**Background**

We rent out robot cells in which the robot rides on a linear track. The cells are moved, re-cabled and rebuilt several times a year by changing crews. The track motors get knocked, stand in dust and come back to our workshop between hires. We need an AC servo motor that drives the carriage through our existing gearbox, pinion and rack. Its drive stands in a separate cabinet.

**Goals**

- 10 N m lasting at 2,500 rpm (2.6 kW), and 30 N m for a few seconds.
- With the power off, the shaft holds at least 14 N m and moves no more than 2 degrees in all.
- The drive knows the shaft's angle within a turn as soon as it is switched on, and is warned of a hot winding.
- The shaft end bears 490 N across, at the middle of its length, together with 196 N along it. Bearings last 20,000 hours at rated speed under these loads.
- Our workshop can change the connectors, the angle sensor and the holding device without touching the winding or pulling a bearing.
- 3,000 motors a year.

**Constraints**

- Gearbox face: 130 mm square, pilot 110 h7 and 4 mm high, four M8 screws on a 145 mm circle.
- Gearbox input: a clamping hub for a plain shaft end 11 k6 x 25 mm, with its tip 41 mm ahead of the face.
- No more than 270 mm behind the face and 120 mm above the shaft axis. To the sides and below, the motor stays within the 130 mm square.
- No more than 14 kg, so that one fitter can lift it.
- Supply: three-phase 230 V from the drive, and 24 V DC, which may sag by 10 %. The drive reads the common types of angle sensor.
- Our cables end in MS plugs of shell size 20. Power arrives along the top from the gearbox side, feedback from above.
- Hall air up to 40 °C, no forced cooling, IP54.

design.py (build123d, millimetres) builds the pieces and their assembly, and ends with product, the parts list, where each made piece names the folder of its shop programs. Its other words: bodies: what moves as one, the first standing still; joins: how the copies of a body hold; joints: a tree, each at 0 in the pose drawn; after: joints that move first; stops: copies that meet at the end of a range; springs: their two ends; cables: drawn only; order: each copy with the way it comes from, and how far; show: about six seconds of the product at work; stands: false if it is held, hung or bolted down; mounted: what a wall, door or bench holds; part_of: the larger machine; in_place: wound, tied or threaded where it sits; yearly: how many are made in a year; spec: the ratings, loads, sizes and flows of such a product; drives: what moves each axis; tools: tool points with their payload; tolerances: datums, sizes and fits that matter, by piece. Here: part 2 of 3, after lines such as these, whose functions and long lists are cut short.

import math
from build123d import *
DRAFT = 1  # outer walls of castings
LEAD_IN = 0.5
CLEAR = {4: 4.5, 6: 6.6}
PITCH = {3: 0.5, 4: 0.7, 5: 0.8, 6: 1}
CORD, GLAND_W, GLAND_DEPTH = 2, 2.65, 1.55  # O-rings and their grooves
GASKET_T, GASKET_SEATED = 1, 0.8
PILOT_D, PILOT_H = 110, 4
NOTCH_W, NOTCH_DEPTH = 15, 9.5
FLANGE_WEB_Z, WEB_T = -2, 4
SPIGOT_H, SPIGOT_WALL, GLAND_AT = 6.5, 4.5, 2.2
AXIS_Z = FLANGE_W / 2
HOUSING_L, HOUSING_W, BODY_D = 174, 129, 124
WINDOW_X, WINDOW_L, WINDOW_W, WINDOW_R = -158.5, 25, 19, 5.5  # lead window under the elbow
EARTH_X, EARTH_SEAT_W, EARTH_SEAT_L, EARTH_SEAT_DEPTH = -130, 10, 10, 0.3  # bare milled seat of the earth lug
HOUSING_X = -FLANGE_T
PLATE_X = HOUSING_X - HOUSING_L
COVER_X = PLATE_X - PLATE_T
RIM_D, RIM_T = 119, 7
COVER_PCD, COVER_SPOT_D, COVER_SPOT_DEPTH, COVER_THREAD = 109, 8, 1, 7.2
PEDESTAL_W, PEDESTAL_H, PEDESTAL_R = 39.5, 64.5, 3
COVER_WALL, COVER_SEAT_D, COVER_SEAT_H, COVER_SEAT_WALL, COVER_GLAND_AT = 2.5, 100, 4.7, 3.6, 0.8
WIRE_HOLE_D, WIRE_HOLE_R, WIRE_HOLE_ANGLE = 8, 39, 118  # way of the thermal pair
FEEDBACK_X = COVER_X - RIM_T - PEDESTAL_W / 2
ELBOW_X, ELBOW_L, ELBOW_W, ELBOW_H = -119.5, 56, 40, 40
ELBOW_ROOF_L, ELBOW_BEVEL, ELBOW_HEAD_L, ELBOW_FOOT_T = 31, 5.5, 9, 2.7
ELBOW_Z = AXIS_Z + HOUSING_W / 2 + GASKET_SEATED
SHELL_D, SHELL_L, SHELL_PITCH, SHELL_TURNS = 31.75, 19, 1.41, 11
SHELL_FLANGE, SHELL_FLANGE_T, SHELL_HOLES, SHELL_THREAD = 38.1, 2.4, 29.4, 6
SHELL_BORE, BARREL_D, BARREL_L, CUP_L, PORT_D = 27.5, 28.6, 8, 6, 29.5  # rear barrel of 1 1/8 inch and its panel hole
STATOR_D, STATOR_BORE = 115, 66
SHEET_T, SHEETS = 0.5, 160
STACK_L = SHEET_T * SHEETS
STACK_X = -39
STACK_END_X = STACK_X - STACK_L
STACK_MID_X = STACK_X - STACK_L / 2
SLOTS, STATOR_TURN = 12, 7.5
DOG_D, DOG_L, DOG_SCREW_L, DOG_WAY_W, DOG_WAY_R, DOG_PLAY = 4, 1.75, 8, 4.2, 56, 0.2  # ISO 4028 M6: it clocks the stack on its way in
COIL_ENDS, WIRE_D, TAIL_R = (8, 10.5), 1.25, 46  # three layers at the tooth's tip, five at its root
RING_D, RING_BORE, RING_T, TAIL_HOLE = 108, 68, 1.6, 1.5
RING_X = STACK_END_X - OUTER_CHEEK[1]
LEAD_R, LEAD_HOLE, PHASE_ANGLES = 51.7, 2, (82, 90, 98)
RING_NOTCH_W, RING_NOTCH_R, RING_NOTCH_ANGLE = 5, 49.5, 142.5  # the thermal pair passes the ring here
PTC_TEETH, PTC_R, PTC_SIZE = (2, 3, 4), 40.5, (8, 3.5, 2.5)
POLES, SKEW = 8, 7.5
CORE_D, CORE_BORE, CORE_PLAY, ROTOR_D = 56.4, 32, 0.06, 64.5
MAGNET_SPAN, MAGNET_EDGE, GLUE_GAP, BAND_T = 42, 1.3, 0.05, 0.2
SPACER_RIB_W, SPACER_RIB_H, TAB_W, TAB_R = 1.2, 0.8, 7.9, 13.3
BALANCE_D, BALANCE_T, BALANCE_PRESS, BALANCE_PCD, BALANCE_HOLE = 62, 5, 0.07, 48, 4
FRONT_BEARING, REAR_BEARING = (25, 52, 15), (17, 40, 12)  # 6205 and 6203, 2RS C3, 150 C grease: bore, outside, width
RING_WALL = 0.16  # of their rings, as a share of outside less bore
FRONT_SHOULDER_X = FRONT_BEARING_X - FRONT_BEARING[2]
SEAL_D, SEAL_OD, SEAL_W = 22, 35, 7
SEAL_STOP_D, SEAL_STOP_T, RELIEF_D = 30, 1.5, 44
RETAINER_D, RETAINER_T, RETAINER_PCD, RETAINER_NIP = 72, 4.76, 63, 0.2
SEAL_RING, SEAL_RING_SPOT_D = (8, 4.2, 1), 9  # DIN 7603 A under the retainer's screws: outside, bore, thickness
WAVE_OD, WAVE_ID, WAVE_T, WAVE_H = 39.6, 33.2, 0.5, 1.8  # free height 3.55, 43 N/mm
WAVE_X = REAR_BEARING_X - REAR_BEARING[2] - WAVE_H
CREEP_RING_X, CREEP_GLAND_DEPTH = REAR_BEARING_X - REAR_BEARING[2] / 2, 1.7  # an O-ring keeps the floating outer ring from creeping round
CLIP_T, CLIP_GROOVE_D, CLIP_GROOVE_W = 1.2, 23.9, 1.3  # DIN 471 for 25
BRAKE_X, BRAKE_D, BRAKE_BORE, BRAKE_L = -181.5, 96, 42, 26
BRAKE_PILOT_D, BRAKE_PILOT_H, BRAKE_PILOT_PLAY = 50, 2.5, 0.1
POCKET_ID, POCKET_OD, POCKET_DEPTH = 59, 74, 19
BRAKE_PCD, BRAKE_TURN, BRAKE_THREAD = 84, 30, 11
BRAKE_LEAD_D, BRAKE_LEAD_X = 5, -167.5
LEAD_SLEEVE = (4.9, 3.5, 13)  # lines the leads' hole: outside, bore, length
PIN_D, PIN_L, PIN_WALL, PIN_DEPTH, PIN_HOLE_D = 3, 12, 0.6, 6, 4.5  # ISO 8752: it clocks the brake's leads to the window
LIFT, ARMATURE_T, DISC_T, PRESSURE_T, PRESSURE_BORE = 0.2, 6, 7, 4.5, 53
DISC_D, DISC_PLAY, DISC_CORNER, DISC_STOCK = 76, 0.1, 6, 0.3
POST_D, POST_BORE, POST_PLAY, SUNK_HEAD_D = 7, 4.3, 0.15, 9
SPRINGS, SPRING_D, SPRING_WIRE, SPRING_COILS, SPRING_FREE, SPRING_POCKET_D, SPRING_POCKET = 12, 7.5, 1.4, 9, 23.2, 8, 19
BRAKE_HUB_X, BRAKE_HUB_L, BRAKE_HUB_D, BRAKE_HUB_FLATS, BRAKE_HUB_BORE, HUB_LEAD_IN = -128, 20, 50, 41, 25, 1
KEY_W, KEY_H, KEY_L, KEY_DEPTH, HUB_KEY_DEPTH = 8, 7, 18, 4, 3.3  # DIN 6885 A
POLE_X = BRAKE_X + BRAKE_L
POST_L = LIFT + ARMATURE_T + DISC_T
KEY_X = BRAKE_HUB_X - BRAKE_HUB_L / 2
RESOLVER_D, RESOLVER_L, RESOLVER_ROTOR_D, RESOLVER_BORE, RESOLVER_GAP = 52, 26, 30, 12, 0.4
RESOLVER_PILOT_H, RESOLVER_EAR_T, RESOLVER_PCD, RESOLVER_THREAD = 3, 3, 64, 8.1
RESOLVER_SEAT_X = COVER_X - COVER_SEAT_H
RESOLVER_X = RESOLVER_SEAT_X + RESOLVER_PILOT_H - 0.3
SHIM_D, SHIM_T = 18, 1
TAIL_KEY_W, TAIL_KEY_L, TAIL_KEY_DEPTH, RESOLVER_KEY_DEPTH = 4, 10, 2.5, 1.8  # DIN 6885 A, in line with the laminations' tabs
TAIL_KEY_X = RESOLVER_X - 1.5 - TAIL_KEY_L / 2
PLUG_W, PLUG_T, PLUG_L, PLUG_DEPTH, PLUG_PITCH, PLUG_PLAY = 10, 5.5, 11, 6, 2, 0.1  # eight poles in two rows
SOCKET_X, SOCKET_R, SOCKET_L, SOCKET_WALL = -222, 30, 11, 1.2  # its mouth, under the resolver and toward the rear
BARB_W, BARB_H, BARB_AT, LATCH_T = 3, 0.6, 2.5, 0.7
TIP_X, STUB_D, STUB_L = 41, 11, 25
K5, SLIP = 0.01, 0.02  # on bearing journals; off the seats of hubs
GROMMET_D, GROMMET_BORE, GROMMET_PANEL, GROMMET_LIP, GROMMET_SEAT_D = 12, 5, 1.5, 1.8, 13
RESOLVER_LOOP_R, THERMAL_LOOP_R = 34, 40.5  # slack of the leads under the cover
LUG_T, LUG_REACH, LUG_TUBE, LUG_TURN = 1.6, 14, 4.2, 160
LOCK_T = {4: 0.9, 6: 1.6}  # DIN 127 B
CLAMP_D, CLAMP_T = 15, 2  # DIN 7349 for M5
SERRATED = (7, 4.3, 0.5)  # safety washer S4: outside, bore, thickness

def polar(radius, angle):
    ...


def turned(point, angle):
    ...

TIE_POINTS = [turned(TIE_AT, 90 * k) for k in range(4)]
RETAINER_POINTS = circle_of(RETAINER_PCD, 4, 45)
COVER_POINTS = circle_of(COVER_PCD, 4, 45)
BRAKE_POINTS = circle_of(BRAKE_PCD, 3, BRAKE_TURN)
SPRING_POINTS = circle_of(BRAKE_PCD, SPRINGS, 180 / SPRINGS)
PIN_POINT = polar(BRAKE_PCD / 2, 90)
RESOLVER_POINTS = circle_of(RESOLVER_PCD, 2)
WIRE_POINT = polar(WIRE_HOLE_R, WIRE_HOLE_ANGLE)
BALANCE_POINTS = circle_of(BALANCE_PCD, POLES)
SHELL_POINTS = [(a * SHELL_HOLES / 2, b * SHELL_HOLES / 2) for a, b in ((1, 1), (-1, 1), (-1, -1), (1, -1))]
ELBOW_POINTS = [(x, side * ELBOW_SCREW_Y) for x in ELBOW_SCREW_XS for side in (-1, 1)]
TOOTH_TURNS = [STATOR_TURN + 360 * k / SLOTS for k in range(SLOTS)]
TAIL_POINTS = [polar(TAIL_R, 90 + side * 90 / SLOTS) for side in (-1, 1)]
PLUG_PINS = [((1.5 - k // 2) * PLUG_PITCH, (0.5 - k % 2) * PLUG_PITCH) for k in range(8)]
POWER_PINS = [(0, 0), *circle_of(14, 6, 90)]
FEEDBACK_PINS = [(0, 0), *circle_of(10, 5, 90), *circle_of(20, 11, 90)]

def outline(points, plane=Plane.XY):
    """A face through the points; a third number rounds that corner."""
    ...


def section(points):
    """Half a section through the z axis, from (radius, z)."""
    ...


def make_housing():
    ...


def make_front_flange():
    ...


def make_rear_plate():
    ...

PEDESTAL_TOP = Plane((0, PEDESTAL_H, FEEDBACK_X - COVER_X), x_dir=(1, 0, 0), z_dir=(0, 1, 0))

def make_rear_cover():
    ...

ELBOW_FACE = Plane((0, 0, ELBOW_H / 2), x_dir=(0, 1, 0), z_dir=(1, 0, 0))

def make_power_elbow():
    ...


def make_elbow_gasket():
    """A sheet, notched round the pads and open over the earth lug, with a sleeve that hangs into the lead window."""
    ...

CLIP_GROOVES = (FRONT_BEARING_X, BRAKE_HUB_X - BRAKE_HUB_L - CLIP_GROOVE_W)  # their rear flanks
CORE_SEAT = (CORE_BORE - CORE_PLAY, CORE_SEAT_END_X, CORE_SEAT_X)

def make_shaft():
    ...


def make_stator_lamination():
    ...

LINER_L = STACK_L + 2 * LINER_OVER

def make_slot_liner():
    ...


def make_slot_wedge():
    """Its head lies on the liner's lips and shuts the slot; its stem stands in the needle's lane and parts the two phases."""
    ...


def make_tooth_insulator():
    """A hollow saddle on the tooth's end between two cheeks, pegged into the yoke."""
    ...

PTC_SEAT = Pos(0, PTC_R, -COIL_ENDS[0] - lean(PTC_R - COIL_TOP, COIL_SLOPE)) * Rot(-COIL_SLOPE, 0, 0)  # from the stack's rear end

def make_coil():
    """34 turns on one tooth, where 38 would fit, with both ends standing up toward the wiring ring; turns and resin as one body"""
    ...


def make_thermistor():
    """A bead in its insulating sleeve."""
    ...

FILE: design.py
def make_wiring_ring():
    with BuildPart() as ring:
        with BuildSketch():
            Circle(RING_D / 2)
            Circle(RING_BORE / 2, mode=Mode.SUBTRACT)
            for points, d in (
                ([turned(p, turn) for turn in TOOTH_TURNS for p in TAIL_POINTS], TAIL_HOLE),
                ([polar(LEAD_R, angle) for angle in PHASE_ANGLES], LEAD_HOLE),
            ):
                with Locations(*points):
                    Circle(d / 2, mode=Mode.SUBTRACT)
            with PolarLocations(RING_NOTCH_R + RING_NOTCH_W, 1, RING_NOTCH_ANGLE):
                SlotOverall(2 * RING_NOTCH_W, RING_NOTCH_W, mode=Mode.SUBTRACT)
        extrude(amount=RING_T)
    return ring.part


RIB_TURN = 180 / POLES + SKEW / 2


def make_rotor_lamination():
    """Its tab stands half the skew off a pole, so the second row is the same sheet turned over."""
    with BuildPart() as lamination:
        with BuildSketch():
            Circle(CORE_D / 2)
            with PolarLocations(CORE_D / 2, POLES, RIB_TURN):
                Rectangle(2 * SPACER_RIB_H, SPACER_RIB_W)
            Circle(CORE_BORE / 2, mode=Mode.SUBTRACT)
            with Locations((0, TAB_R + 2)):
                RectangleRounded(TAB_W, 4, 0.4)
        extrude(amount=SHEET_T)
    return lamination.part


def make_magnet():
    """Thick in the middle and thin at the edges, for a smooth flux wave."""
    seat, angles = CORE_D / 2 + GLUE_GAP, (90 - MAGNET_SPAN / 2, 90 + MAGNET_SPAN / 2)
    with BuildPart() as magnet:
        with BuildSketch():
            with BuildLine():
                inner = ThreePointArc(polar(seat, angles[0]), (0, seat), polar(seat, angles[1]))
                outer = ThreePointArc(polar(seat + MAGNET_EDGE, angles[0]), (0, ROTOR_D / 2), polar(seat + MAGNET_EDGE, angles[1]))
                Line(inner @ 0, outer @ 0)
                Line(inner @ 1, outer @ 1)
            make_face()
        extrude(amount=STACK_L / 2, dir=(0, 0, 1))
    return magnet.part


def tube(outside, bore, length):
    with BuildPart() as part:
        with BuildSketch():
            Circle(outside / 2)
            Circle(bore / 2, mode=Mode.SUBTRACT)
        extrude(amount=length)
    return part.part


def bush(outside, bore, length, edge, rim=None):
    """The section of a turned ring with all four edges broken, the outer two by rim if they differ."""
    a, b, rim = bore / 2, outside / 2, rim or edge
    return [(a + edge, 0), (b - rim, 0), (b, rim), (b, length - rim), (b - rim, length), (a + edge, length), (a, length - edge), (a, edge)]


def make_magnet_band():
    return tube(ROTOR_D + 2 * BAND_T, ROTOR_D, STACK_L)


BALANCE_SECTION = bush(BALANCE_D, CORE_SEAT[0] - BALANCE_PRESS, BALANCE_T, LEAD_IN)


def make_balance_ring():
    with BuildPart() as ring:
        revolve(section(BALANCE_SECTION), Axis.Z)
        with Locations(*BALANCE_POINTS):  # they take the balancing putty
            Hole(BALANCE_HOLE / 2)
    return ring.part


def make_bearing_retainer():
    with BuildPart() as retainer:
        add(tube(RETAINER_D, RELIEF_D, RETAINER_T))
        with Locations(*RETAINER_POINTS):
            Hole(2)
    return retainer.part


BRAKE_SECTION = [
    (BRAKE_PILOT_D / 2 + LEAD_IN, 0), *bush(BRAKE_D, BRAKE_BORE, BRAKE_L, LEAD_IN)[1:7],
    (BRAKE_BORE / 2, BRAKE_PILOT_H), (BRAKE_PILOT_D / 2, BRAKE_PILOT_H), (BRAKE_PILOT_D / 2, LEAD_IN),
]


def make_brake_body():
    with BuildPart() as body:
        revolve(section(BRAKE_SECTION), Axis.Z)
        with Locations((0, 0, BRAKE_L - POCKET_DEPTH)):
            add(tube(POCKET_OD, POCKET_ID, POCKET_DEPTH), mode=Mode.SUBTRACT)
        with Locations(*[(x, y, BRAKE_L) for x, y in SPRING_POINTS]):
            Cylinder(SPRING_POCKET_D / 2, 2 * SPRING_POCKET, mode=Mode.SUBTRACT)
        with Locations(*BRAKE_POINTS):  # drilled through, tapped from both sides
            Hole((4 - PITCH[4]) / 2)
            with Locations((0, 0, 0), (0, 0, BRAKE_L)):
                Cylinder(2, 2 * BRAKE_THREAD, mode=Mode.SUBTRACT)
        with Locations(PIN_POINT):
            Cylinder(PIN_D / 2, 2 * PIN_DEPTH, mode=Mode.SUBTRACT)
        with BuildSketch(Plane((0, (POCKET_ID + POCKET_OD) / 4, BRAKE_LEAD_X - BRAKE_X), z_dir=(0, 1, 0))):
            Circle(BRAKE_LEAD_D / 2)
        extrude(amount=BRAKE_D / 2, mode=Mode.SUBTRACT)
    return body.part


def make_brake_coil():
    return tube(POCKET_OD - 0.2, POCKET_ID + 0.2, POCKET_DEPTH - 0.5)


def make_brake_armature():
    with BuildPart() as armature:
        add(tube(BRAKE_D, BRAKE_BORE, ARMATURE_T))
        with Locations(*BRAKE_POINTS):  # reamed: the spacers guide it here and take its torque
            Hole((POST_D + POST_PLAY) / 2)
    return armature.part


def make_pressure_plate():
    with BuildPart() as plate:
        add(tube(BRAKE_D, PRESSURE_BORE, PRESSURE_T))
        with Locations(*BRAKE_POINTS):
            with Locations((0, 0, PRESSURE_T)):
                CounterSinkHole(CLEAR[4] / 2, SUNK_HEAD_D / 2, counter_sink_angle=90)
    return plate.part


DISC_HOLE = BRAKE_HUB_FLATS + DISC_PLAY


def friction_blank():
    """As pressed, with stock on both faces and in the hole."""
    back = Plane.XY.offset(-DISC_STOCK)
    with BuildPart() as blank:
        with BuildSketch(back):
            Circle(DISC_D / 2)
        extrude(amount=DISC_T + 2 * DISC_STOCK, taper=DRAFT)
        with BuildSketch(back):
            RectangleRounded(DISC_HOLE - 4 * DISC_STOCK, DISC_HOLE - 4 * DISC_STOCK, DISC_CORNER, rotation=45)
        extrude(amount=DISC_T + 2 * DISC_STOCK, taper=-DRAFT, mode=Mode.SUBTRACT)
    return blank.part


def make_friction_disc():
    with BuildPart() as disc:
        add(friction_blank())
        split(bisect_by=Plane.XY, keep=Keep.TOP)
        split(bisect_by=Plane.XY.offset(DISC_T), keep=Keep.BOTTOM)
        with BuildSketch():
            RectangleRounded(DISC_HOLE, DISC_HOLE, DISC_CORNER, rotation=45)
        extrude(amount=DISC_T, mode=Mode.SUBTRACT)
    return disc.part


def make_brake_spacer():
    return tube(POST_D, POST_BORE, POST_L)


def make_brake_spring():
    return tube(SPRING_D, SPRING_D - 2 * SPRING_WIRE, SPRING_POCKET + LIFT)


HUB_SECTION = bush(BRAKE_HUB_D, BRAKE_HUB_BORE, BRAKE_HUB_L, 0.3, HUB_LEAD_IN)


def make_brake_hub():
    """A square with turned corners; flats and corners have a lead-in at both ends, which finds the disc."""
    with BuildPart() as hub:
        with BuildSketch():
            Rectangle(BRAKE_HUB_FLATS, BRAKE_HUB_FLATS, rotation=45)
        extrude(amount=BRAKE_HUB_L)
        chamfer(hub.edges().filter_by(Plane.XY), HUB_LEAD_IN)
        revolve(section(HUB_SECTION), Axis.Z, mode=Mode.INTERSECT)
        Box(BRAKE_HUB_BORE / 2 + HUB_KEY_DEPTH, KEY_W, 3 * BRAKE_HUB_L, align=(Align.MIN, Align.CENTER, Align.CENTER), mode=Mode.SUBTRACT)
    return hub.part


# Bought parts


SOCKET = Plane((0, -SOCKET_R, SOCKET_X - RESOLVER_X), x_dir=(1, 0, 0), z_dir=(0, 0, 1))
SHROUD_Y = PLUG_T / 2 + SOCKET_WALL


def plug_outline(play):
    with BuildSketch() as plan:
        Rectangle(PLUG_W + 2 * play, PLUG_T + 2 * play)
        with Locations((PLUG_W / 4, PLUG_T / 2)):
            Rectangle(1 + 2 * play, 1 + 2 * play)
    return plan.sketch


def make_resolver_stator():
    seat = RESOLVER_SEAT_X - RESOLVER_X
    with BuildPart() as stator:
        with BuildSketch():
            Circle((RESOLVER_D - SLIP) / 2)
        extrude(amount=-RESOLVER_L)
        chamfer(stator.edges().filter_by(GeomType.CIRCLE), LEAD_IN)
        with BuildSketch(Plane.XY.offset(seat)):  # two ears, slotted for setting the zero
            RectangleRounded(RESOLVER_PCD + 11, 22, 5)
            with PolarLocations(0, 2):
                SlotArc(Edge.make_circle(RESOLVER_PCD / 2, start_angle=-8, end_angle=8), CLEAR[4], mode=Mode.SUBTRACT)
        extrude(amount=-RESOLVER_EAR_T)
        Hole(RESOLVER_ROTOR_D / 2 + RESOLVER_GAP)
        with BuildSketch(SOCKET):  # the shroud of its socket, with the latch's barb
            with Locations((0, 1)):
                Rectangle(PLUG_W + 2 * SOCKET_WALL, PLUG_T + 2 * SOCKET_WALL + 2)
        extrude(amount=SOCKET_L)
        extrude(SOCKET * plug_outline(PLUG_PLAY), PLUG_DEPTH, mode=Mode.SUBTRACT)
        barb = [(-SHROUD_Y, BARB_AT - 2), (-SHROUD_Y - BARB_H, BARB_AT), (-SHROUD_Y, BARB_AT)]
        extrude(SOCKET.location * outline(barb, Plane.YZ), BARB_W / 2, both=True)
    return stator.part


def make_feedback_plug():
    """From the socket's mouth; a rib keys it and a latch falls in behind the barb."""
    back, arm, hook = PLUG_DEPTH - PLUG_L, -SHROUD_Y - BARB_H - PLUG_PLAY, BARB_AT + PLUG_PLAY
    latch = [
        (0, back), (arm - LATCH_T, back), (arm - LATCH_T, hook + 2), (arm, hook + 2), (-SHROUD_Y - PLUG_PLAY, hook + 0.5),
        (-SHROUD_Y - PLUG_PLAY, hook), (arm, hook), (arm, back + 1), (0, back + 1),
    ]
    with BuildPart() as plug:
        extrude(Plane.XY.offset(back) * plug_outline(0), PLUG_L)
        extrude(outline(latch, Plane.YZ), BARB_W / 2, both=True)
    return plug.part


def make_resolver_rotor():
    with BuildPart() as rotor:
        revolve(section(bush(RESOLVER_ROTOR_D, RESOLVER_BORE, RESOLVER_L, 0.3)), Axis.Z)
        Box(TAIL_KEY_W, RESOLVER_BORE / 2 + RESOLVER_KEY_DEPTH, 3 * RESOLVER_L, align=(Align.CENTER, Align.MIN, Align.CENTER), mode=Mode.SUBTRACT)
    return rotor.part


def shell_flange():
    with BuildSketch() as flange:
        RectangleRounded(SHELL_FLANGE, SHELL_FLANGE, 3.5)
        with Locations(*SHELL_POINTS):
            Circle(1.6, mode=Mode.SUBTRACT)
    return flange.sketch


def make_receptacle(pins, pin_d):
    """Box-mounting shell with its key and pin contacts, whose crimp barrels stand out behind."""
    r, top, root = SHELL_D / 2, SHELL_FLANGE_T + SHELL_L, SHELL_D / 2 - 0.6
    thread = [p for k in range(SHELL_TURNS) for p in ((root, top - k * SHELL_PITCH), (r, top - (k + 0.4) * SHELL_PITCH), (r, top - (k + 0.6) * SHELL_PITCH))]
    with BuildPart() as receptacle:
        extrude(shell_flange(), SHELL_FLANGE_T)
        revolve(section([(0, 4), (SHELL_BORE / 2, 4), (SHELL_BORE / 2, top), *thread, (root, top - SHELL_TURNS * SHELL_PITCH), (root, 1), (BARREL_D / 2, 1), (BARREL_D / 2, -BARREL_L), (0, -BARREL_L)]), Axis.Z)
        with Locations((0, SHELL_BORE / 2 - 0.3, top / 2)):
            Box(2.4, 2, top - 3)
        with Locations(*[(x, y, -BARREL_L - CUP_L) for x, y in pins]):
            Cylinder(pin_d / 2, BARREL_L + CUP_L + top - 5, align=(Align.CENTER, Align.CENTER, Align.MIN))
    return receptacle.part


def make_receptacle_gasket():
    with BuildPart() as gasket:
        extrude(shell_flange(), GASKET_T)
        Hole(PORT_D / 2)
    return gasket.part


def make_inner_ring(bore, outside, width):
    return tube(bore + 2 * RING_WALL * (outside - bore), bore, width)


def make_outer_ring(bore, outside, width):
    """With the balls, cage and seals."""
    wall = RING_WALL * (outside - bore)
    with BuildPart() as ring:
        revolve(section(bush(outside, outside - 2 * wall, width, 0.6)), Axis.Z)
        with Locations((0, 0, 0.3)):
            add(tube(outside - wall, bore + 2 * wall + 0.1, width - 0.6))
    return ring.part


def make_shaft_seal():
    r, h, w = SEAL_D / 2, (SEAL_OD - SEAL_D) / 2, SEAL_W
    ring = [(0.93, 0), (1, 0.1), (1, 0.9), (0.93, 1), (0.76, 1), (0.72, 0.95), (0.72, 0.28)]
    lip = [(0.3, 0.28), (0.25, 0.42), (0.3, 0.56), (0.3, 0.76), (0.36, 0.8), (0.36, 0.88), (0.3, 0.95), (0.23, 0.95), (0, 0.72), (0.205, 0.28), (0.22, 0)]
    with BuildPart() as seal:
        revolve(section([(r + a * h, b * w) for a, b in ring] + [(r + a * w, b * w) for a, b in lip]), Axis.Z)
        with Locations((0, 0, 0.66 * w)):  # the garter spring
            Torus(r + 0.34 * w, 0.07 * w)
    return seal.part


def make_o_ring(outside):
    with BuildPart() as ring:
        Torus((outside - CORD) / 2, CORD / 2)
    return ring.part


def wave_edge(radius):
    wave = (WAVE_H - WAVE_T) / 2
    return Edge.make_spline([(*polar(radius, a), wave + polar(wave, 3 * a)[0]) for a in range(0, 360, 10)], periodic=True)


def make_wave_spring():
    with BuildPart() as spring:
        extrude(Face.make_surface_from_curves(wave_edge(WAVE_ID / 2), wave_edge(WAVE_OD / 2)), WAVE_T, dir=(0, 0, 1))
    return spring.part


def make_circlip():
    inner, back, lug, gap, lug_w = CLIP_GROOVE_D / 2, 3, 4.4, 4.2, 4
    across = (gap + lug_w) / 2
    with BuildPart() as clip:
        with BuildSketch():
            with Locations((0, 0.2 * back)):
                Circle(inner + 0.8 * back)
            with Locations((-across, -0.6 * inner), (across, -0.6 * inner)):
                Rectangle(lug_w, inner + lug, align=(Align.CENTER, Align.MAX))
            Circle(inner + lug, mode=Mode.INTERSECT)
            Circle(inner, mode=Mode.SUBTRACT)
            Rectangle(gap, inner + 2 * lug, align=(Align.CENTER, Align.MAX), mode=Mode.SUBTRACT)
            with Locations(*[(x, -math.sqrt((inner + lug - 2) ** 2 - across**2)) for x in (-across, across)]):
                Circle(1, mode=Mode.SUBTRACT)
        extrude(amount=CLIP_T)
    return clip.part


def make_key(width, height, length):
    with BuildPart() as key:
        with BuildSketch():
            SlotOverall(length, width)
        extrude(amount=height)
        chamfer(key.edges().group_by(Axis.Z)[0] + key.edges().group_by(Axis.Z)[-1], 0.3)
    return key.part


def make_spring_pin():
    with BuildPart() as pin:
        revolve(section(bush(PIN_D, PIN_D - 2 * PIN_WALL, PIN_L, 0.1, 0.4)), Axis.Z)
        Box(0.4, PIN_D, 3 * PIN_L, align=(Align.CENTER, Align.MAX, Align.CENTER), mode=Mode.SUBTRACT)
    return pin.part


def make_grommet():
    neck, lip, bore = WIRE_HOLE_D / 2, GROMMET_D / 2, GROMMET_BORE / 2
    half = [(neck, 0), (lip, 0), (lip, -GROMMET_LIP, 0.7), (bore, -GROMMET_LIP, 0.4)]
    with BuildPart() as grommet:
        revolve(section([*half, *[(r, GROMMET_PANEL - z, *more) for r, z, *more in half[::-1]]]), Axis.Z)
    return grommet.part


def make_earth_lug():
    with BuildPart() as lug:
        with BuildSketch():
            Circle(4)
            Rectangle(LUG_REACH - 5, LUG_TUBE, align=(Align.MIN, Align.CENTER))
            Circle(2.15, mode=Mode.SUBTRACT)
        extrude(amount=LUG_T)
        with BuildSketch(Plane((LUG_REACH, 0, LUG_TUBE / 2), z_dir=(-1, 0, 0))):
            Circle(LUG_TUBE / 2 - 0.05)
        extrude(amount=7)
        with BuildSketch(Plane((LUG_REACH, 0, LUG_TUBE / 2), z_dir=(-1, 0, 0))):
            Circle(1.3)
        extrude(amount=6, mode=Mode.SUBTRACT)
    return lug.part


def make_lock_washer(size):
    outside, width = {4: (7.6, 1.75), 6: (11.8, 2.85)}[size]
    with BuildPart() as washer:
        add(tube(outside, outside - 2 * width, LOCK_T[size]))
        with Locations(Location((outside / 2, 0, LOCK_T[size] / 2), (30, 0, 0))):
            Box(outside * 0.8, 0.4, 4 * LOCK_T[size], mode=Mode.SUBTRACT)
    return washer.part


def make_cap_screw(size, length):
    head, key = {4: (7, 3), 5: (8.5, 4), 6: (10, 5)}[size]
    r, edge = size / 2, size / 10
    with BuildPart() as screw:
        revolve(section([(0, -length), (r - edge, -length), (r, edge - length), (r, 0), (head / 2, 0), (head / 2, size - edge), (head / 2 - edge, size), (0, size)]), Axis.Z)
        with BuildSketch(Plane.XY.offset(size)):
            RegularPolygon(key / 2, 6, major_radius=False)
        extrude(amount=-0.55 * size, mode=Mode.SUBTRACT)
    return screw.part


def make_pan_screw(size, length):
    head, height = {3: (5.6, 2.4), 4: (8, 3.1)}[size]
    r, edge = size / 2, size / 10
    with BuildPart() as screw:
        revolve(section([(0, -length), (r - edge, -length), (r, edge - length), (r, 0), (head / 2, 0), (head / 2, height, 0.55 * height), (0, height)]), Axis.Z)
        with BuildSketch(Plane.XY.offset(height)):
            Rectangle(size, size / 4)
            Rectangle(size / 4, size)
        extrude(amount=-0.55 * height, mode=Mode.SUBTRACT)
    return screw.part


def make_sunk_screw(size, length):
    r, edge, head = size / 2, size / 10, 1.12 * size
    with BuildPart() as screw:
        revolve(section([(0, -length), (r - edge, -length), (r, edge - length), (r, r - head), (head, 0), (0, 0)]), Axis.Z)
        with BuildSketch():
            RegularPolygon(0.3125 * size, 6, major_radius=False)
        extrude(amount=-0.45 * size, mode=Mode.SUBTRACT)
    return screw.part


def make_dog_screw():
    """M6 set screw, from its top face down to the dog point."""
    root = DOG_L - DOG_SCREW_L
    with BuildPart() as screw:
        revolve(section([(0, 0), (2.5, 0), (3, -0.5), (3, root + 0.3), (2.7, root), (DOG_D / 2, root), (DOG_D / 2, -DOG_SCREW_L), (0, -DOG_SCREW_L)]), Axis.Z)
        with BuildSketch():
            RegularPolygon(1.5, 6, major_radius=False)
        extrude(amount=-3.5, mode=Mode.SUBTRACT)
    return screw.part


def station(x, turn=0, point=(0, 0), back=False):
    """A place on the shaft line, or off it at a point of the section; back turns the piece's z to the rear."""
    return Plane((x, 0, AXIS_Z), x_dir=(0, 1, 0), z_dir=(1, 0, 0)).location * Rot(0, 0, turn) * Pos(point) * Rot(0, 180 * back, 0)


POWER_SEAT = Pos(ELBOW_X, 0, ELBOW_Z) * ELBOW_FACE.location
FEEDBACK_SEAT = station(COVER_X) * PEDESTAL_TOP.location
TOP_Z = AXIS_Z + HOUSING_W / 2
EARTH_Z = TOP_Z - EARTH_SEAT_DEPTH
GROMMET_X = COVER_X + WEB_T - GROMMET_PANEL
GASKET_SINK = (GASKET_SEATED - GASKET_T) / 2

if __name__ == "__main__":
    stator_lamination, rotor_lamination = make_stator_lamination(), make_rotor_lamination()
    liner, insulator, coil, thermistor, magnet = make_slot_liner(), make_tooth_insulator(), make_coil(), make_thermistor(), make_magnet()
    balance_ring, spring, spacer, circlip = make_balance_ring(), make_brake_spring(), make_brake_spacer(), make_circlip()
    frame_ring, shell_gasket = make_o_ring(STATOR_D), make_receptacle_gasket()
    frame_screw, frame_washer, long_screw = make_cap_screw(6, 20), make_lock_washer(6), make_cap_screw(4, 25)
    cover_screw, short_screw, shell_screw = make_cap_screw(4, 12), make_cap_screw(4, 10), make_pan_screw(3, 8)
    wedge, sunk_screw, seal_ring, serrated_washer = make_slot_wedge(), make_sunk_screw(4, 25), tube(*SEAL_RING), tube(*SERRATED)
    frame_seats = [station(-NOTCH_DEPTH, point=p) for p in TIE_POINTS] + [station(COVER_X, point=p, back=True) for p in TIE_POINTS]
    assembly = Compound(children=[
        station(HOUSING_X) * make_housing(),  # Housing-1
        station(0) * make_front_flange(),  # Front flange-1
        station(PLATE_X) * make_rear_plate(),  # Rear plate-1
        station(COVER_X) * make_rear_cover(),  # Rear cover-1
        Pos(ELBOW_X, 0, ELBOW_Z) * make_power_elbow(),  # Power elbow-1
        Pos(ELBOW_X, 0, TOP_Z + GASKET_SINK) * make_elbow_gasket(),  # Elbow gasket-1
        POWER_SEAT * Pos(0, 0, GASKET_SEATED) * make_receptacle(POWER_PINS, 2.4),  # Power receptacle-1
        FEEDBACK_SEAT * Pos(0, 0, GASKET_SEATED) * make_receptacle(FEEDBACK_PINS, 1.6),  # Feedback receptacle-1
        *[seat * Pos(0, 0, GASKET_SINK) * shell_gasket for seat in (POWER_SEAT, FEEDBACK_SEAT)],  # Receptacle gasket
        *[station(STACK_END_X + k * SHEET_T, STATOR_TURN) * stator_lamination for k in range(SHEETS)],  # Stator lamination
        *[station(STACK_MID_X, turn + 180 / SLOTS) * liner for turn in TOOTH_TURNS],  # Slot liner
        *[station(STACK_MID_X, turn + 180 / SLOTS) * wedge for turn in TOOTH_TURNS],  # Slot wedge
        *[station(x, turn, back=x < STACK_X) * insulator for x in (STACK_X, STACK_END_X) for turn in TOOTH_TURNS],  # Tooth insulator
        *[station(STACK_MID_X, turn) * coil for turn in TOOTH_TURNS],  # Stator coil
        *[station(STACK_END_X, TOOTH_TURNS[k]) * PTC_SEAT * thermistor for k in PTC_TEETH],  # Thermistor
        station(RING_X - RING_T) * make_wiring_ring(),  # Wiring ring-1
        Location((STACK_MID_X, 0, AXIS_Z - DOG_WAY_R - DOG_PLAY - DOG_SCREW_L), (180, 0, 0)) * make_dog_screw(),  # Stator set screw, thread lock-1
        station(0) * make_shaft(),  # Shaft-1
        *[station(STACK_X - (k + 1) * SHEET_T) * rotor_lamination for k in range(SHEETS // 2)],  # Rotor lamination
        *[station(STACK_MID_X - k * SHEET_T, back=True) * rotor_lamination for k in range(SHEETS // 2)],  # Rotor lamination
        *[station(x, way * SKEW / 2 + 360 * k / POLES) * magnet for x, way in ((STACK_MID_X, 1), (STACK_END_X, -1)) for k in range(POLES)],  # Rotor magnet
        station(STACK_END_X) * make_magnet_band(),  # Magnet band-1
        *[station(x) * balance_ring for x in (STACK_X, STACK_END_X - BALANCE_T)],  # Balance ring
        station(FRONT_SHOULDER_X) * make_inner_ring(*FRONT_BEARING),  # Front bearing inner ring-1
        station(FRONT_SHOULDER_X) * make_outer_ring(*FRONT_BEARING),  # Front bearing outer ring-1
        station(WAVE_X + WAVE_H) * make_inner_ring(*REAR_BEARING),  # Rear bearing inner ring-1
        station(WAVE_X + WAVE_H) * make_outer_ring(*REAR_BEARING),  # Rear bearing outer ring-1
        station(FRONT_SHOULDER_X - RETAINER_T) * make_bearing_retainer(),  # Bearing retainer-1
        station(WAVE_X) * make_wave_spring(),  # Wave spring-1
        station(CREEP_RING_X) * make_o_ring(REAR_BEARING[1] + 2 * CORD),  # Bearing O-ring-1
        station(PILOT_H - SEAL_W) * make_shaft_seal(),  # Shaft seal-1
        station(CLIP_GROOVES[0]) * circlip,  # Circlip-1
        station(CLIP_GROOVES[1] + CLIP_GROOVE_W - CLIP_T) * circlip,  # Circlip-2
        Pos(KEY_X, 0, AXIS_Z + BRAKE_HUB_BORE / 2 - KEY_DEPTH) * make_key(KEY_W, KEY_H, KEY_L),  # Hub key-1
        station(BRAKE_HUB_X - BRAKE_HUB_L, 90) * make_brake_hub(),  # Brake hub-1
        station(BRAKE_X) * make_brake_body(),  # Brake body-1
        station(BRAKE_X + PIN_DEPTH - PIN_L, point=PIN_POINT) * make_spring_pin(),  # Brake pin-1
        station(POLE_X - POCKET_DEPTH) * make_brake_coil(),  # Brake coil-1
        Pos(BRAKE_LEAD_X, 0, AXIS_Z + POCKET_OD / 2) * tube(*LEAD_SLEEVE),  # Lead sleeve-1
        *[station(POLE_X - SPRING_POCKET, point=p) * spring for p in SPRING_POINTS],  # Brake spring
        *[station(POLE_X, point=p) * spacer for p in BRAKE_POINTS],  # Brake spacer
        station(POLE_X + LIFT) * make_brake_armature(),  # Brake armature-1
        station(POLE_X + LIFT + ARMATURE_T) * make_friction_disc(),  # Friction disc-1
        station(POLE_X + POST_L) * make_pressure_plate(),  # Pressure plate-1
        station(RESOLVER_X) * tube(SHIM_D, RESOLVER_BORE, SHIM_T),  # Resolver shim-1
        Pos(TAIL_KEY_X, 0, AXIS_Z + RESOLVER_BORE / 2 - TAIL_KEY_DEPTH) * make_key(TAIL_KEY_W, TAIL_KEY_W, TAIL_KEY_L),  # Resolver key-1
        station(RESOLVER_X - RESOLVER_L) * make_resolver_rotor(),  # Resolver rotor-1
        station(RESOLVER_X) * make_resolver_stator(),  # Resolver stator-1
        station(RESOLVER_X) * SOCKET.location * make_feedback_plug(),  # Feedback plug-1
        station(RESOLVER_X - RESOLVER_L - CLAMP_T) * tube(CLAMP_D, 5.3, CLAMP_T),  # Resolver washer-1
        station(RESOLVER_X - RESOLVER_L - CLAMP_T, back=True) * make_cap_screw(5, 12),  # Resolver rotor screw, thread lock-1
        *[station(RESOLVER_SEAT_X - RESOLVER_EAR_T, point=p, back=True) * short_screw for p in RESOLVER_POINTS],  # Resolver screw, thread lock
        *[station(x) * frame_ring for x in (HOUSING_X - GLAND_AT - GLAND_W / 2, PLATE_X + GLAND_AT + GLAND_W / 2)],  # Frame O-ring
        station(COVER_X - COVER_GLAND_AT - GLAND_W / 2) * make_o_ring(COVER_SEAT_D),  # Cover O-ring-1
        station(GROMMET_X, point=WIRE_POINT) * make_grommet(),  # Lead grommet-1
        *[seat * frame_washer for seat in frame_seats],  # Frame washer
        *[seat * Pos(0, 0, LOCK_T[6]) * frame_screw for seat in frame_seats],  # Frame screw
        *[station(FLANGE_WEB_Z - SEAL_RING[2], point=p) * seal_ring for p in RETAINER_POINTS],  # Sealing ring
        *[station(FLANGE_WEB_Z, point=p) * long_screw for p in RETAINER_POINTS],  # Retainer screw, thread lock
        *[station(POLE_X + POST_L + PRESSURE_T, point=p) * sunk_screw for p in BRAKE_POINTS],  # Pressure plate screw, thread lock
        *[station(COVER_X, point=p, back=True) * long_screw for p in BRAKE_POINTS],  # Brake screw, thread lock
        *[station(COVER_X - RIM_T + COVER_SPOT_DEPTH, point=p, back=True) * cover_screw for p in COVER_POINTS],  # Cover screw, thread lock
        *[Pos(ELBOW_X + x, y, ELBOW_Z + ELBOW_FOOT_T) * serrated_washer for x, y in ELBOW_POINTS],  # Elbow washer
        *[Pos(ELBOW_X + x, y, ELBOW_Z + ELBOW_FOOT_T + SERRATED[2]) * short_screw for x, y in ELBOW_POINTS],  # Elbow screw, thread lock
        *[seat * Pos(x, y, GASKET_SEATED + SHELL_FLANGE_T) * shell_screw for seat in (POWER_SEAT, FEEDBACK_SEAT) for x, y in SHELL_POINTS],  # Receptacle screw, thread lock

        Location((EARTH_X, 0, EARTH_Z), (0, 0, LUG_TURN)) * make_earth_lug(),  # Earth lug-1
        Pos(EARTH_X, 0, EARTH_Z + LUG_T) * make_lock_washer(4),  # Earth washer-1
        Pos(EARTH_X, 0, EARTH_Z + LUG_T + LOCK_T[4]) * make_pan_screw(4, 10),  # Earth screw-1
    ])


def copies(name, count, first=1):
    return [f"{name}-{k}" for k in range(first, first + count)]


def made(folder, material, finish, **more):
    return {"folder": folder, "material": material, "finish": finish, **more}


def bought(name, material, finish, **more):
    return {"bought": name, "material": material, "finish": finish, **more}


def put(names, way, travel):
    return {"put": [names] if isinstance(names, str) else names, "from": list(way), "travel": travel}


def held(diameter, z, size, position=None):
    """A round feature on the shaft line, with its band."""
    return {"at": [diameter / 2, 0, z], "size": size, **({"position": position} if position else {})}


def face(radius, z, band):
    """A plane face square to the shaft line, with its band about the datum."""
    return {"at": [0, -radius, z], "place": band}


def keyway(width, y, z, band):
    """The two flanks of a keyway that opens toward +y."""
    return [{"at": [side * width / 2, y, z], "place": band} for side in (-1, 1)]


def thick(radius, z, *more):
    """A flat piece of the stack that sets the brake's gap."""
    return {"general": "ISO 2768-mK", "datums": [[radius, 0, 0]], "features": [{"at": [radius, 0, z], "place": 0.02}, *more]}


def on_line(x, radius=0, angle=0):
    y, z = polar(radius, angle)
    return [x, y, AXIS_Z + z]


def lead(d, finish, *stops):
    return {"d": d, "finish": finish, "through": [["frame", list(point), list(way)] for point, way in stops]}


FRONT, REAR, UP, DOWN = (1, 0, 0), (-1, 0, 0), (0, 0, 1), (0, 0, -1)
PAINT = "#3c3c40 paint"
STATOR_SHEETS, ROTOR_SHEETS = copies("Stator lamination", SHEETS), copies("Rotor lamination", SHEETS)
COILS, LINERS, INSULATORS = copies("Stator coil", SLOTS), copies("Slot liner", SLOTS), copies("Tooth insulator", 2 * SLOTS)
WEDGES, MAGNETS, THERMISTORS = copies("Slot wedge", SLOTS), copies("Rotor magnet", 2 * POLES), copies("Thermistor", len(PTC_TEETH))
MAGNET_ANGLES = [90 + way * SKEW / 2 + 360 * k / POLES for way in (1, -1) for k in range(POLES)]
POWER_CUP_X = ELBOW_X + GASKET_SEATED - BARREL_L - CUP_L
FEEDBACK_CUP_Z = AXIS_Z + PEDESTAL_H + GASKET_SEATED - BARREL_L - CUP_L


def power_cup(pin):
    return [POWER_CUP_X, POWER_PINS[pin][0], ELBOW_Z + ELBOW_H / 2 + POWER_PINS[pin][1]]


def feedback_cup(pin):
    return [FEEDBACK_X + FEEDBACK_PINS[pin][0], -FEEDBACK_PINS[pin][1], FEEDBACK_CUP_Z]


def around(x, radius, angle):
    """A stop on a loop about the shaft line, heading the way of rising angles."""
    return on_line(x, radius, angle), (0, *polar(1, angle + 90))


def coiled(x, z, radius, ys, start, step):
    """Stops on a service loop in the elbow, one at each y; the angle counts from the front upward."""
    angles = [start + k * step for k in range(len(ys))]
    places = [(polar(radius, angle), polar(1, angle + math.copysign(90, step))) for angle in angles]
    drifts = [0, *((b - a) / abs(2 * radius * math.radians(step)) for a, b in zip(ys, ys[2:])), 0]
    return [((x + a, y, z + b), (u, drift, v)) for ((a, b), (u, v)), y, drift in zip(places, ys, drifts)]


# Each power lead has about 50 of slack in the elbow, so its contact is clicked into the receptacle outside the port.
LOOP_X, LOOP_Z, LOOP_R, LOOP_LANE = WINDOW_X, ELBOW_Z + 14, 7.5, 2.4


def phase_lead(angle, lane, pin, finish):
    """From the wiring ring up through the window, once round and forward to its contact."""
    start, rise, y = on_line(RING_X - RING_T, LEAD_R, angle), LOOP_X + LOOP_R, (2 * lane - 0.25) * LOOP_LANE
    loop = coiled(LOOP_X, LOOP_Z, LOOP_R, [y + k * LOOP_LANE / 3 for k in range(4)], 0, 90)
    return lead(
        2.2, finish, (start, REAR), ((rise + LOOP_R, y, start[2]), REAR), ((rise, y, start[2] + LOOP_R), UP), *loop,
        ((rise, y + LOOP_LANE, LOOP_Z - LOOP_R + 1), (1, 0, 0.3)), (power_cup(pin), FRONT),
    )


def brake_lead(side, pin):
    """Out of the potting, up behind the phases, once round in the elbow's side bay and forward over them."""
    y, bay, cup = side * 0.8, -12.5 + side * 0.8, power_cup(pin)
    x, z, radius = LOOP_X + 1, ELBOW_Z + 12, 5.5
    loop = coiled(x, z, radius, [bay - 1.6, bay - 1.6, bay - 0.8, bay, bay + 1.6], -90, 90)
    return lead(
        1.4, "yellow rubber", *[((BRAKE_LEAD_X, y, AXIS_Z + POCKET_OD / 2 + rise), UP) for rise in (0, LEAD_SLEEVE[2])],
        ((BRAKE_LEAD_X + 1.5 + y / 2, y - 2.5, TOP_Z - 2), (0.35, -0.5, 1)), *loop,
        ((x + radius, bay + 2.4, z), (0, 0.3, 1)), ((x + radius + 3, bay + 6.5, z + 9), (1, 0.5, 1)), (cup, FRONT),
    )


def earth_lead(pin):
    """From the lug along the floor of the other side bay, up its back and forward under the roof."""
    (x, y), cup = polar(LUG_REACH, LUG_TURN), power_cup(pin)
    return lead(
        2.2, "green rubber", ((EARTH_X + x, y, EARTH_Z + LUG_TUBE / 2), (*polar(1, LUG_TURN), 0.1)), ((LOOP_X + 2.5, 10.5, ELBOW_Z + 3.5), (-1, 0.3, 0.4)),
        ((LOOP_X - 4.5, 12, ELBOW_Z + 14), UP), ((LOOP_X + 8, 6, ELBOW_Z + 27), (1, -0.3, 0)), (cup, FRONT),
    )


def plug_pole(k, x):
    return [x, PLUG_PINS[k][0], AXIS_Z - SOCKET_R + PLUG_PINS[k][1]]


def feedback_lead(k, pin, finish):
    """From the plug half a turn round the cover, which can be held 90 off while the plug goes in."""
    back, radius = SOCKET_X + PLUG_DEPTH - PLUG_L, RESOLVER_LOOP_R - PLUG_PINS[k][1]
    x = back - 5 - 1.4 * (k // 2)
    return lead(1.1, finish, (plug_pole(k, back), REAR), *[around(x, radius, angle) for angle in (292, 345, 40)], (feedback_cup(pin), UP))


def bead_end(k, way):
    """A stop at one end of a thermistor, heading the way of rising angles."""
    place = station(STACK_END_X, TOOTH_TURNS[PTC_TEETH[k]]) * PTC_SEAT * Pos(-way * PTC_SIZE[0] / 2, 0, -PTC_SIZE[2] / 2)
    return tuple(place.position), (0, *polar(1, TOOTH_TURNS[PTC_TEETH[k]] + 180))


def backward(stop):
    return stop[0], [-v for v in stop[1]]


def thermal_lead(side, *start):
    """Through the wiring ring's notch, past the brake, through the rear plate and round to the back of the resolver's socket."""
    notch, through, x = RING_NOTCH_ANGLE + 1.2 * side, WIRE_HOLE_ANGLE + 1.2 * side, COVER_X - 8 + 0.6 * side
    return lead(
        1, "white rubber", *start, (on_line(RING_X - RING_T - 1.5, RING_NOTCH_R + 3, notch), REAR), (on_line(BRAKE_X + 1, BRAKE_D / 2 + 1.5, through), REAR),
        (on_line(COVER_X + WEB_T + GROMMET_LIP, WIRE_HOLE_R, through), REAR), (on_line(COVER_X - 3 + side, WIRE_HOLE_R, through), REAR),
        *[around(x, THERMAL_LOOP_R, angle) for angle in (through + 10, 170, 215)], around(x, SOCKET_R + 2 + side, 250), (plug_pole(6 + (side > 0), SOCKET_X + SOCKET_L), REAR),
    )


UNDER_RING_X = RING_X + 1
LAST_BEAD_ANGLE = 90 + TOOTH_TURNS[PTC_TEETH[-1]]
THERMAL_RETURN = [
    bead_end(-1, 1), (on_line(UNDER_RING_X, TAIL_R - 1, LAST_BEAD_ANGLE + 15), (0, *polar(1, LAST_BEAD_ANGLE + 15))),
    *[backward(around(UNDER_RING_X, TAIL_R + 3.5, angle)) for angle in (LAST_BEAD_ANGLE + 9, LAST_BEAD_ANGLE - 30)],
    (on_line(UNDER_RING_X + 0.5, RING_NOTCH_R + 1, RING_NOTCH_ANGLE + 5), (0, *polar(1, RING_NOTCH_ANGLE - 65))),
]


product = {
    "name": "Robot track AC servo motor",
    "yearly": 3000,
    "pieces": {
        "Housing": made("housing", "aluminium 6063-T6", PAINT),
        "Front flange": made("front_flange", "aluminium A380", PAINT),
        "Rear plate": made("rear_plate", "aluminium A380", PAINT),
        "Rear cover": made("rear_cover", "aluminium A380", PAINT),
        "Power elbow": made("power_elbow", "aluminium A380", PAINT),
        "Elbow gasket": made("elbow_gasket", "rubber NBR", "black rubber"),
        "Stator lamination": made("stator_lamination", "electrical steel M400-50A", "grey steel"),
        "Slot liner": made("slot_liner", "PET", "white plastic"),  # DMD laminate of class F (155 C): polyester film between two resin-saturated polyester fleeces
        "Slot wedge": made("slot_wedge", "PPS-GF40", "#8a6f4a plastic"),
        "Tooth insulator": made("tooth_insulator", "PBT-GF30 V0", "#d9c9a3 plastic"),
        "Wiring ring": made("wiring_ring", "FR4", "green plastic"),
        "Shaft": made("shaft", "alloy steel 42CrMo4", "bright steel"),
        "Rotor lamination": made("rotor_lamination", "electrical steel M400-50A", "grey steel"),
        "Balance ring": made("balance_ring", "aluminium 6061-T6", "aluminium"),
        "Bearing retainer": made("bearing_retainer", "structural steel S355", "zinc steel"),
        "Brake body": made("brake_body", "mild steel S235", "zinc steel"),
        "Brake armature": made("brake_armature", "mild steel S235", "bright steel"),
        "Pressure plate": made("pressure_plate", "mild steel S235", "bright steel"),
        "Friction disc": made("friction_disc", "bakelite", "#5a4632 plastic"),  # fibre-filled phenolic brake lining of static friction 0.35 or more
        "Brake spacer": made("brake_spacer", "free-cutting steel 11SMnPb30", "zinc steel"),
        "Brake spring": made("brake_spring", "spring steel", "blackened steel"),
        "Brake hub": made("brake_hub", "steel C45", "blackened steel"),
        "Stator coil": bought("enamelled copper winding wire 1.25 mm, class F, 34 turns, 9 A", "copper", "copper", grams=79),
        "Brake coil": bought("enamelled copper winding wire 0.425 mm, class H, 530 turns, potted coil 24 V 42 W for the 16 N m brake", "copper", "copper", grams=141),
        "Thermistor": bought("PTC thermistor bead 150 C of a triple set, DIN 44082, sleeve and leads with reinforced insulation, 4 kV", "ceramic", "blue plastic", grams=0.3),
        "Rotor magnet": bought("sintered NdFeB arc magnet N38UH, 40 x 21 x 4, nickel plated, unmagnetised blank", "neodymium", "nickel", grams=20.5),
        "Magnet band": bought("glass fibre banding tape with epoxy, 0.2 mm", "glass fibre", "#d8d0a0 plastic", grams=6),
        "Resolver stator": bought("frameless resolver size 21, 2 poles, 7 V 10 kHz, ratio 0.5, with keyway and 8-pole socket", "steel", "grey steel", grams=190),
        "Resolver rotor": bought("frameless resolver size 21, 2 poles, 7 V 10 kHz, ratio 0.5, with keyway and 8-pole socket", "steel", "bright steel", grams=90),
        "Feedback plug": bought("keyed latching crimp plug, 2 x 4 poles, 2 mm pitch, 3 A", "PA6", "white plastic", grams=1),
        "Power receptacle": bought("MS3102 20-15P box receptacle connector, 7 removable crimp contacts size 12, 500 V 23 A", "aluminium", "#5d6365 paint", grams=38),
        "Feedback receptacle": bought("MS3102 20-29P box receptacle connector, 17 removable crimp contacts size 16, 500 V 13 A", "aluminium", "#5d6365 paint", grams=36),
        "Receptacle gasket": bought("flange gasket for MS3102 shell size 20, 1 mm", "rubber NBR", "black rubber", grams=0.9),
        "Front bearing inner ring": {"bought": "BEARING 6205"},
        "Front bearing outer ring": {"bought": "BEARING 6205"},
        "Rear bearing inner ring": {"bought": "BEARING 6203"},
        "Rear bearing outer ring": {"bought": "BEARING 6203"},
        "Wave spring": bought("wave spring washer for bearing 6203, 39.6 x 33.2 x 0.5, 70 N", "spring steel", "bright steel", grams=1.4, flexible=True),
        "Shaft seal": bought("rotary shaft seal 22 x 35 x 7, type A, fkm", "rubber FKM", "black rubber", grams=9),
        "Circlip": bought("shaft circlip DIN 471 25 x 1.2, groove 23.9 x 1.3", "spring steel", "blackened spring steel", grams=1.8, flexible=True),
        "Hub key": bought("parallel key DIN6885 A 8 x 7 x 18, steel C45", "steel C45", "bright steel", grams=7),
        "Resolver key": bought("parallel key DIN6885 A 4 x 4 x 10, steel C45", "steel C45", "bright steel", grams=1.15),
        "Brake pin": bought("slotted spring pin ISO 8752 3 x 12, heavy duty, 6.32 kN", "spring steel", "oiled spring steel", grams=0.4, flexible=True),
        "Resolver shim": bought("shim ring 12 x 18 x 1, steel, DIN 988", "steel", "bright steel", grams=1.1),
        "Resolver washer": bought("heavy washer M5, DIN 7349, 5.3 x 15 x 2, 200 HV", "steel", "zinc steel", grams=2.4),
        "Earth lug": bought("bare ring terminal 2.5 mm2, M4", "copper, tinned", "tin", grams=1.2),
        "Earth washer": bought("spring lock washer M4, DIN 127 B, 4.1 x 7.6 x 0.9", "zinc steel", "zinc steel", grams=0.2),
        "Elbow washer": bought("serrated safety washer S4, 4.3 x 7 x 0.5", "spring steel", "zinc steel", grams=0.1),  # bites through the paint, to earth the elbow
        "Frame washer": bought("spring lock washer M6, DIN 127 B, 6.1 x 11.8 x 1.6", "zinc steel", "blackened steel", grams=0.9),
        "Lead grommet": bought("rubber grommet for an 8 mm hole, 8 x 5, 1.5 mm panel, silicone", "silicone", "black rubber", grams=0.5, flexible=True),
        "Lead sleeve": bought("silicone insulating sleeving 3.5 x 0.7, 13 long, 180 C", "silicone", "white rubber", grams=0.15, flexible=True),
        "Sealing ring": bought("flat sealing ring DIN 7603 4 x 8 x 1, aluminium, for M4", "aluminium", "aluminium", grams=0.1),
        "Stator set screw, thread lock": bought(
            "socket set screw with dog point M6 x 8, ISO 4028", "steel", "blackened steel", grams=1.1,
            threads=[{"male": True, "d": 6, "pitch": PITCH[6], "from": [0, 0, 0], "to": [0, 0, DOG_L - DOG_SCREW_L]}],
        ),  # the compound seals its thread too
        "Frame O-ring": {"bought": "ORING 111x2", "material": "rubber NBR"},
        "Cover O-ring": {"bought": "ORING 96x2", "material": "rubber NBR"},
        "Bearing O-ring": {"bought": "ORING 40x2", "material": "rubber FKM"},
        "Frame screw": {"bought": "ISO4762 M6x20", "finish": "blackened steel"},
        "Retainer screw, thread lock": {"bought": "ISO4762 M4x25"},
        "Brake screw, thread lock": {"bought": "ISO4762 M4x25"},
        "Pressure plate screw, thread lock": {"bought": "ISO10642 M4x25"},
        "Cover screw, thread lock": {"bought": "ISO4762 M4x12", "finish": "blackened steel"},
        "Elbow screw, thread lock": {"bought": "ISO4762 M4x10", "finish": "zinc steel"},
        "Resolver screw, thread lock": {"bought": "ISO4762 M4x10"},
        "Resolver rotor screw, thread lock": {"bought": "ISO4762 M5x12"},
        "Receptacle screw, thread lock": {"bought": "ISO7045 M3x8", "finish": "blackened steel"},
        "Earth screw": {"bought": "ISO7045 M4x10"},
    },
    "bodies": {
        "frame": ["Housing-1"],
        # The friction disc turns with the hub, but floats along it by half the gap
        "rotor": [
            "Shaft-1", *ROTOR_SHEETS, *MAGNETS, "Magnet band-1", *copies("Balance ring", 2), "Front bearing inner ring-1", "Rear bearing inner ring-1",
            *copies("Circlip", 2), "Hub key-1", "Brake hub-1", "Friction disc-1", "Resolver shim-1", "Resolver key-1", "Resolver rotor-1", "Resolver washer-1",
            "Resolver rotor screw, thread lock-1",
        ],
        "armature": ["Brake armature-1"],
    },
    "joins": [
        *[[a, b, "weld"] for a, b in zip(STATOR_SHEETS, STATOR_SHEETS[1:])],  # six laser seams along the stack
        *[[sheet, "Housing-1", "press"] for sheet in STATOR_SHEETS],  # shrunk into the heated housing
        *[[coil, INSULATORS[k + end], "tie"] for k, coil in enumerate(COILS) for end in (0, SLOTS)],
        *[[strip, coil, "glue"] for strips in (LINERS, WEDGES) for strip, coil in zip(strips, COILS)],  # impregnating resin
        *[[coil, "Wiring ring-1", "solder"] for coil in COILS],
        *[[bead, COILS[k], "glue"] for bead, k in zip(THERMISTORS, PTC_TEETH)],
        *[[sheet, "Shaft-1", "glue"] for sheet in ROTOR_SHEETS],  # retaining compound takes up the tabs' play
        *[[magnet, ROTOR_SHEETS[(k // POLES) * SHEETS // 2 + SHEETS // 4], "glue"] for k, magnet in enumerate(MAGNETS)],  # bonded to all sheets of its row
        *[["Magnet band-1", magnet, "tie"] for magnet in MAGNETS],
        *[[ring, "Shaft-1", "press"] for ring in (*copies("Balance ring", 2), "Front bearing inner ring-1", "Rear bearing inner ring-1")],
        *[[clip, "Shaft-1", "snap"] for clip in copies("Circlip", 2)],
        ["Shaft seal-1", "Front flange-1", "press"],
        ["Lead grommet-1", "Rear plate-1", "snap"],
        *[[potted, "Brake body-1", "glue"] for potted in ("Brake coil-1", "Lead sleeve-1")],
        ["Brake pin-1", "Brake body-1", "press"],
        ["Feedback plug-1", "Resolver stator-1", "snap"],
    ],
    "joints": [
        {"name": "shaft", "type": "hinge", "on": "frame", "moves": "rotor", "at": on_line(0), "axis": [1, 0, 0], "after": {"brake": LIFT}},
        {"name": "brake", "type": "slide", "on": "frame", "moves": "armature", "at": on_line(POLE_X + LIFT), "axis": [-1, 0, 0], "range": [0, LIFT]},
    ],
    "stops": [
        {"joint": "brake", "at": 0, "between": ["Brake armature-1", "Friction disc-1"]},
        {"joint": "brake", "at": LIFT, "between": ["Brake armature-1", "Brake body-1"]},
    ],
    "springs": [
        {"copy": f"Brake spring-{k + 1}", "from": ["frame", [POLE_X - SPRING_POCKET, y, AXIS_Z + z]], "to": ["armature", [POLE_X + LIFT, y, AXIS_Z + z]]}
        for k, (y, z) in enumerate(SPRING_POINTS)
    ],
    "drives": [{"joint": "shaft", "by": [STATOR_SHEETS[SHEETS // 2], MAGNETS[0]], "rated": 10, "peak": 30, "speed": 15000, "brake": True}],
    "tools": [{"on": "Shaft-1", "at": on_line(TIP_X - STUB_L / 2), "payload_kg": 50}],
    # Rails, all from the drive in the robot's cabinet, which also holds the fuses, the stop circuit and the brake's surge suppressor:
    #   motor, 3 x 230 V, 9 A (32 A for seconds): power receptacle, three leads of 1.5 mm2, wiring ring, coils in star
    #   brake, 24 V, 1.8 A: power receptacle, two leads of 0.5 mm2, brake coil
    #   earth: power receptacle, 1.5 mm2, lug on a bare seat of the housing; the elbow through its bare pads and serrated washers
    #   resolver, 7 V 10 kHz, 50 mA: feedback receptacle, six leads (excitation, sine, cosine), feedback plug, the resolver's socket
    #   thermistors, 2.5 V, 2 mA: feedback receptacle, two leads, the same plug and socket, three beads in series on their own sleeved leads
    "cables": [
        phase_lead(PHASE_ANGLES[0], 1, 5, "red rubber"),
        phase_lead(PHASE_ANGLES[1], 0, 4, "white rubber"),
        phase_lead(PHASE_ANGLES[2], -1, 3, "blue rubber"),
        brake_lead(-1, 2),
        brake_lead(1, 1),
        earth_lead(6),
        *[
            feedback_lead(k, pin, f"{colour} rubber")
            for k, (pin, colour) in enumerate(((0, "red"), (5, "white"), (2, "yellow"), (3, "green"), (1, "blue"), (4, "black"), (13, "white"), (12, "white")))
        ],
        thermal_lead(-1, backward(bead_end(0, -1)), (on_line(UNDER_RING_X + 0.5, TAIL_R + 1.5, RING_NOTCH_ANGLE - 1), (0, *polar(1, RING_NOTCH_ANGLE)))),
        *[lead(1, "white rubber", bead_end(k, 1), bead_end(k + 1, -1)) for k in range(len(PTC_TEETH) - 1)],
        thermal_lead(1, *THERMAL_RETURN),
    ],
    "order": [
        {"group": "stator", "steps": [
            {"put": STATOR_SHEETS[:1]},
            *[put(sheet, FRONT, 5) for sheet in STATOR_SHEETS[1:]],
            put(LINERS, FRONT, LINER_L + 5),
            put(INSULATORS[:SLOTS], FRONT, 10),
            put(INSULATORS[SLOTS:], REAR, 10),
            {"put": COILS, "in_place": "wound"},
            put(WEDGES, FRONT, LINER_L + 20),
            put(THERMISTORS, REAR, 15),
            put("Wiring ring-1", REAR, 10),
        ]},
        {"put": ["Housing-1"]},
        put("Stator set screw, thread lock-1", DOWN, 15),
        put("@stator", FRONT, 130),
        {"group": "brake", "steps": [
            {"put": ["Brake body-1"]},
            put("Brake pin-1", REAR, 15),
            put("Brake coil-1", FRONT, 25),
            put("Lead sleeve-1", UP, 15),
            put(copies("Brake spring", SPRINGS), FRONT, 25),
            put(copies("Brake spacer", 3), FRONT, 15),
            put("Brake armature-1", FRONT, 20),
            put("Friction disc-1", FRONT, 15),  # centred on a dummy hub until the springs clamp it
            put("Pressure plate-1", FRONT, 10),
            put(copies("Pressure plate screw, thread lock", 3), FRONT, 30),
        ]},
        {"group": "rear", "steps": [
            {"put": ["Rear plate-1"]},
            put("Lead grommet-1", REAR, 12),
            put("Wave spring-1", FRONT, 25),
            put("Bearing O-ring-1", FRONT, 15),
            put("Frame O-ring-2", FRONT, 15),
            put("Cover O-ring-1", REAR, 10),
            put("@brake", FRONT, 15),
            put(copies("Brake screw, thread lock", 3), REAR, 35),
        ]},
        put("@rear", REAR, 60),
        put(copies("Frame washer", 4, 5), REAR, 10),
        put(copies("Frame screw", 4, 5), REAR, 30),
        {"group": "rotor", "steps": [
            {"put": ["Shaft-1"]},
            put("Balance ring-1", REAR, 200),
            *[put(sheet, REAR, 195) for sheet in ROTOR_SHEETS],
            put("Balance ring-2", REAR, 115),
            *[put(magnet, (0, *polar(1, angle)), 10) for magnet, angle in zip(MAGNETS, MAGNET_ANGLES)],
            {"put": ["Magnet band-1"], "in_place": "wound"},  # then magnetised, north and south in turn, in an eight-pole fixture that the keyway clocks
            put("Bearing retainer-1", FRONT, 80),
            put(["Front bearing inner ring-1", "Front bearing outer ring-1"], FRONT, 75),
            put("Circlip-1", FRONT, 60),
            put("Hub key-1", UP, 30),
            put("Brake hub-1", REAR, 105),
            put("Circlip-2", REAR, 85),
            put(["Rear bearing inner ring-1", "Rear bearing outer ring-1"], REAR, 50),
            put("Front flange-1", FRONT, 75),
            put(copies("Sealing ring", 4), FRONT, 10),
            put(copies("Retainer screw, thread lock", 4), FRONT, 35),
            put("Shaft seal-1", FRONT, 55),
            put("Frame O-ring-1", REAR, 215),
        ]},
        put("@rotor", FRONT, 220),  # on a guide rod in its tail, with the brake released; the bearing finds its seat before the hub meets the disc
        put(copies("Frame washer", 4), FRONT, 15),
        put(copies("Frame screw", 4), FRONT, 35),
        put("Resolver shim-1", REAR, 30),
        {"put": ["Resolver key-1"], "path": [[0, 0, 4], [-30, 0, 0]]},
        put(["Resolver rotor-1", "Resolver stator-1"], REAR, 35),
        put("Resolver washer-1", REAR, 10),
        put("Resolver rotor screw, thread lock-1", REAR, 20),
        put(copies("Resolver screw, thread lock", 2), REAR, 35),
        put("Feedback plug-1", REAR, 15),
        {"group": "cover", "steps": [
            {"put": ["Rear cover-1"]},
            put("Receptacle gasket-2", UP, 10),
            put("Feedback receptacle-1", UP, 25),
            put(copies("Receptacle screw, thread lock", 4, 5), UP, 30),
        ]},
        put("@cover", REAR, 45),
        put(copies("Cover screw, thread lock", 4), REAR, 55),
        put("Earth lug-1", UP, 10),
        put("Earth washer-1", UP, 10),
        put("Earth screw-1", UP, 20),
        put("Elbow gasket-1", UP, 20),
        put("Power elbow-1", UP, 15),
        put(copies("Elbow washer", 4), UP, 40),
        put(copies("Elbow screw, thread lock", 4), UP, 50),
        put("Receptacle gasket-1", FRONT, 10),
        put("Power receptacle-1", FRONT, 25),
        put(copies("Receptacle screw, thread lock", 4), FRONT, 30),
    ],
    "show": [
        {"move": {"brake": LIFT}, "seconds": 0.4},
        {"move": {"shaft": 1080}, "seconds": 2.4},
        {"move": {"shaft": 270}, "seconds": 1.8},
        {"move": {"shaft": 360}, "seconds": 1},
        {"move": {"brake": 0}, "seconds": 0.4},
    ],
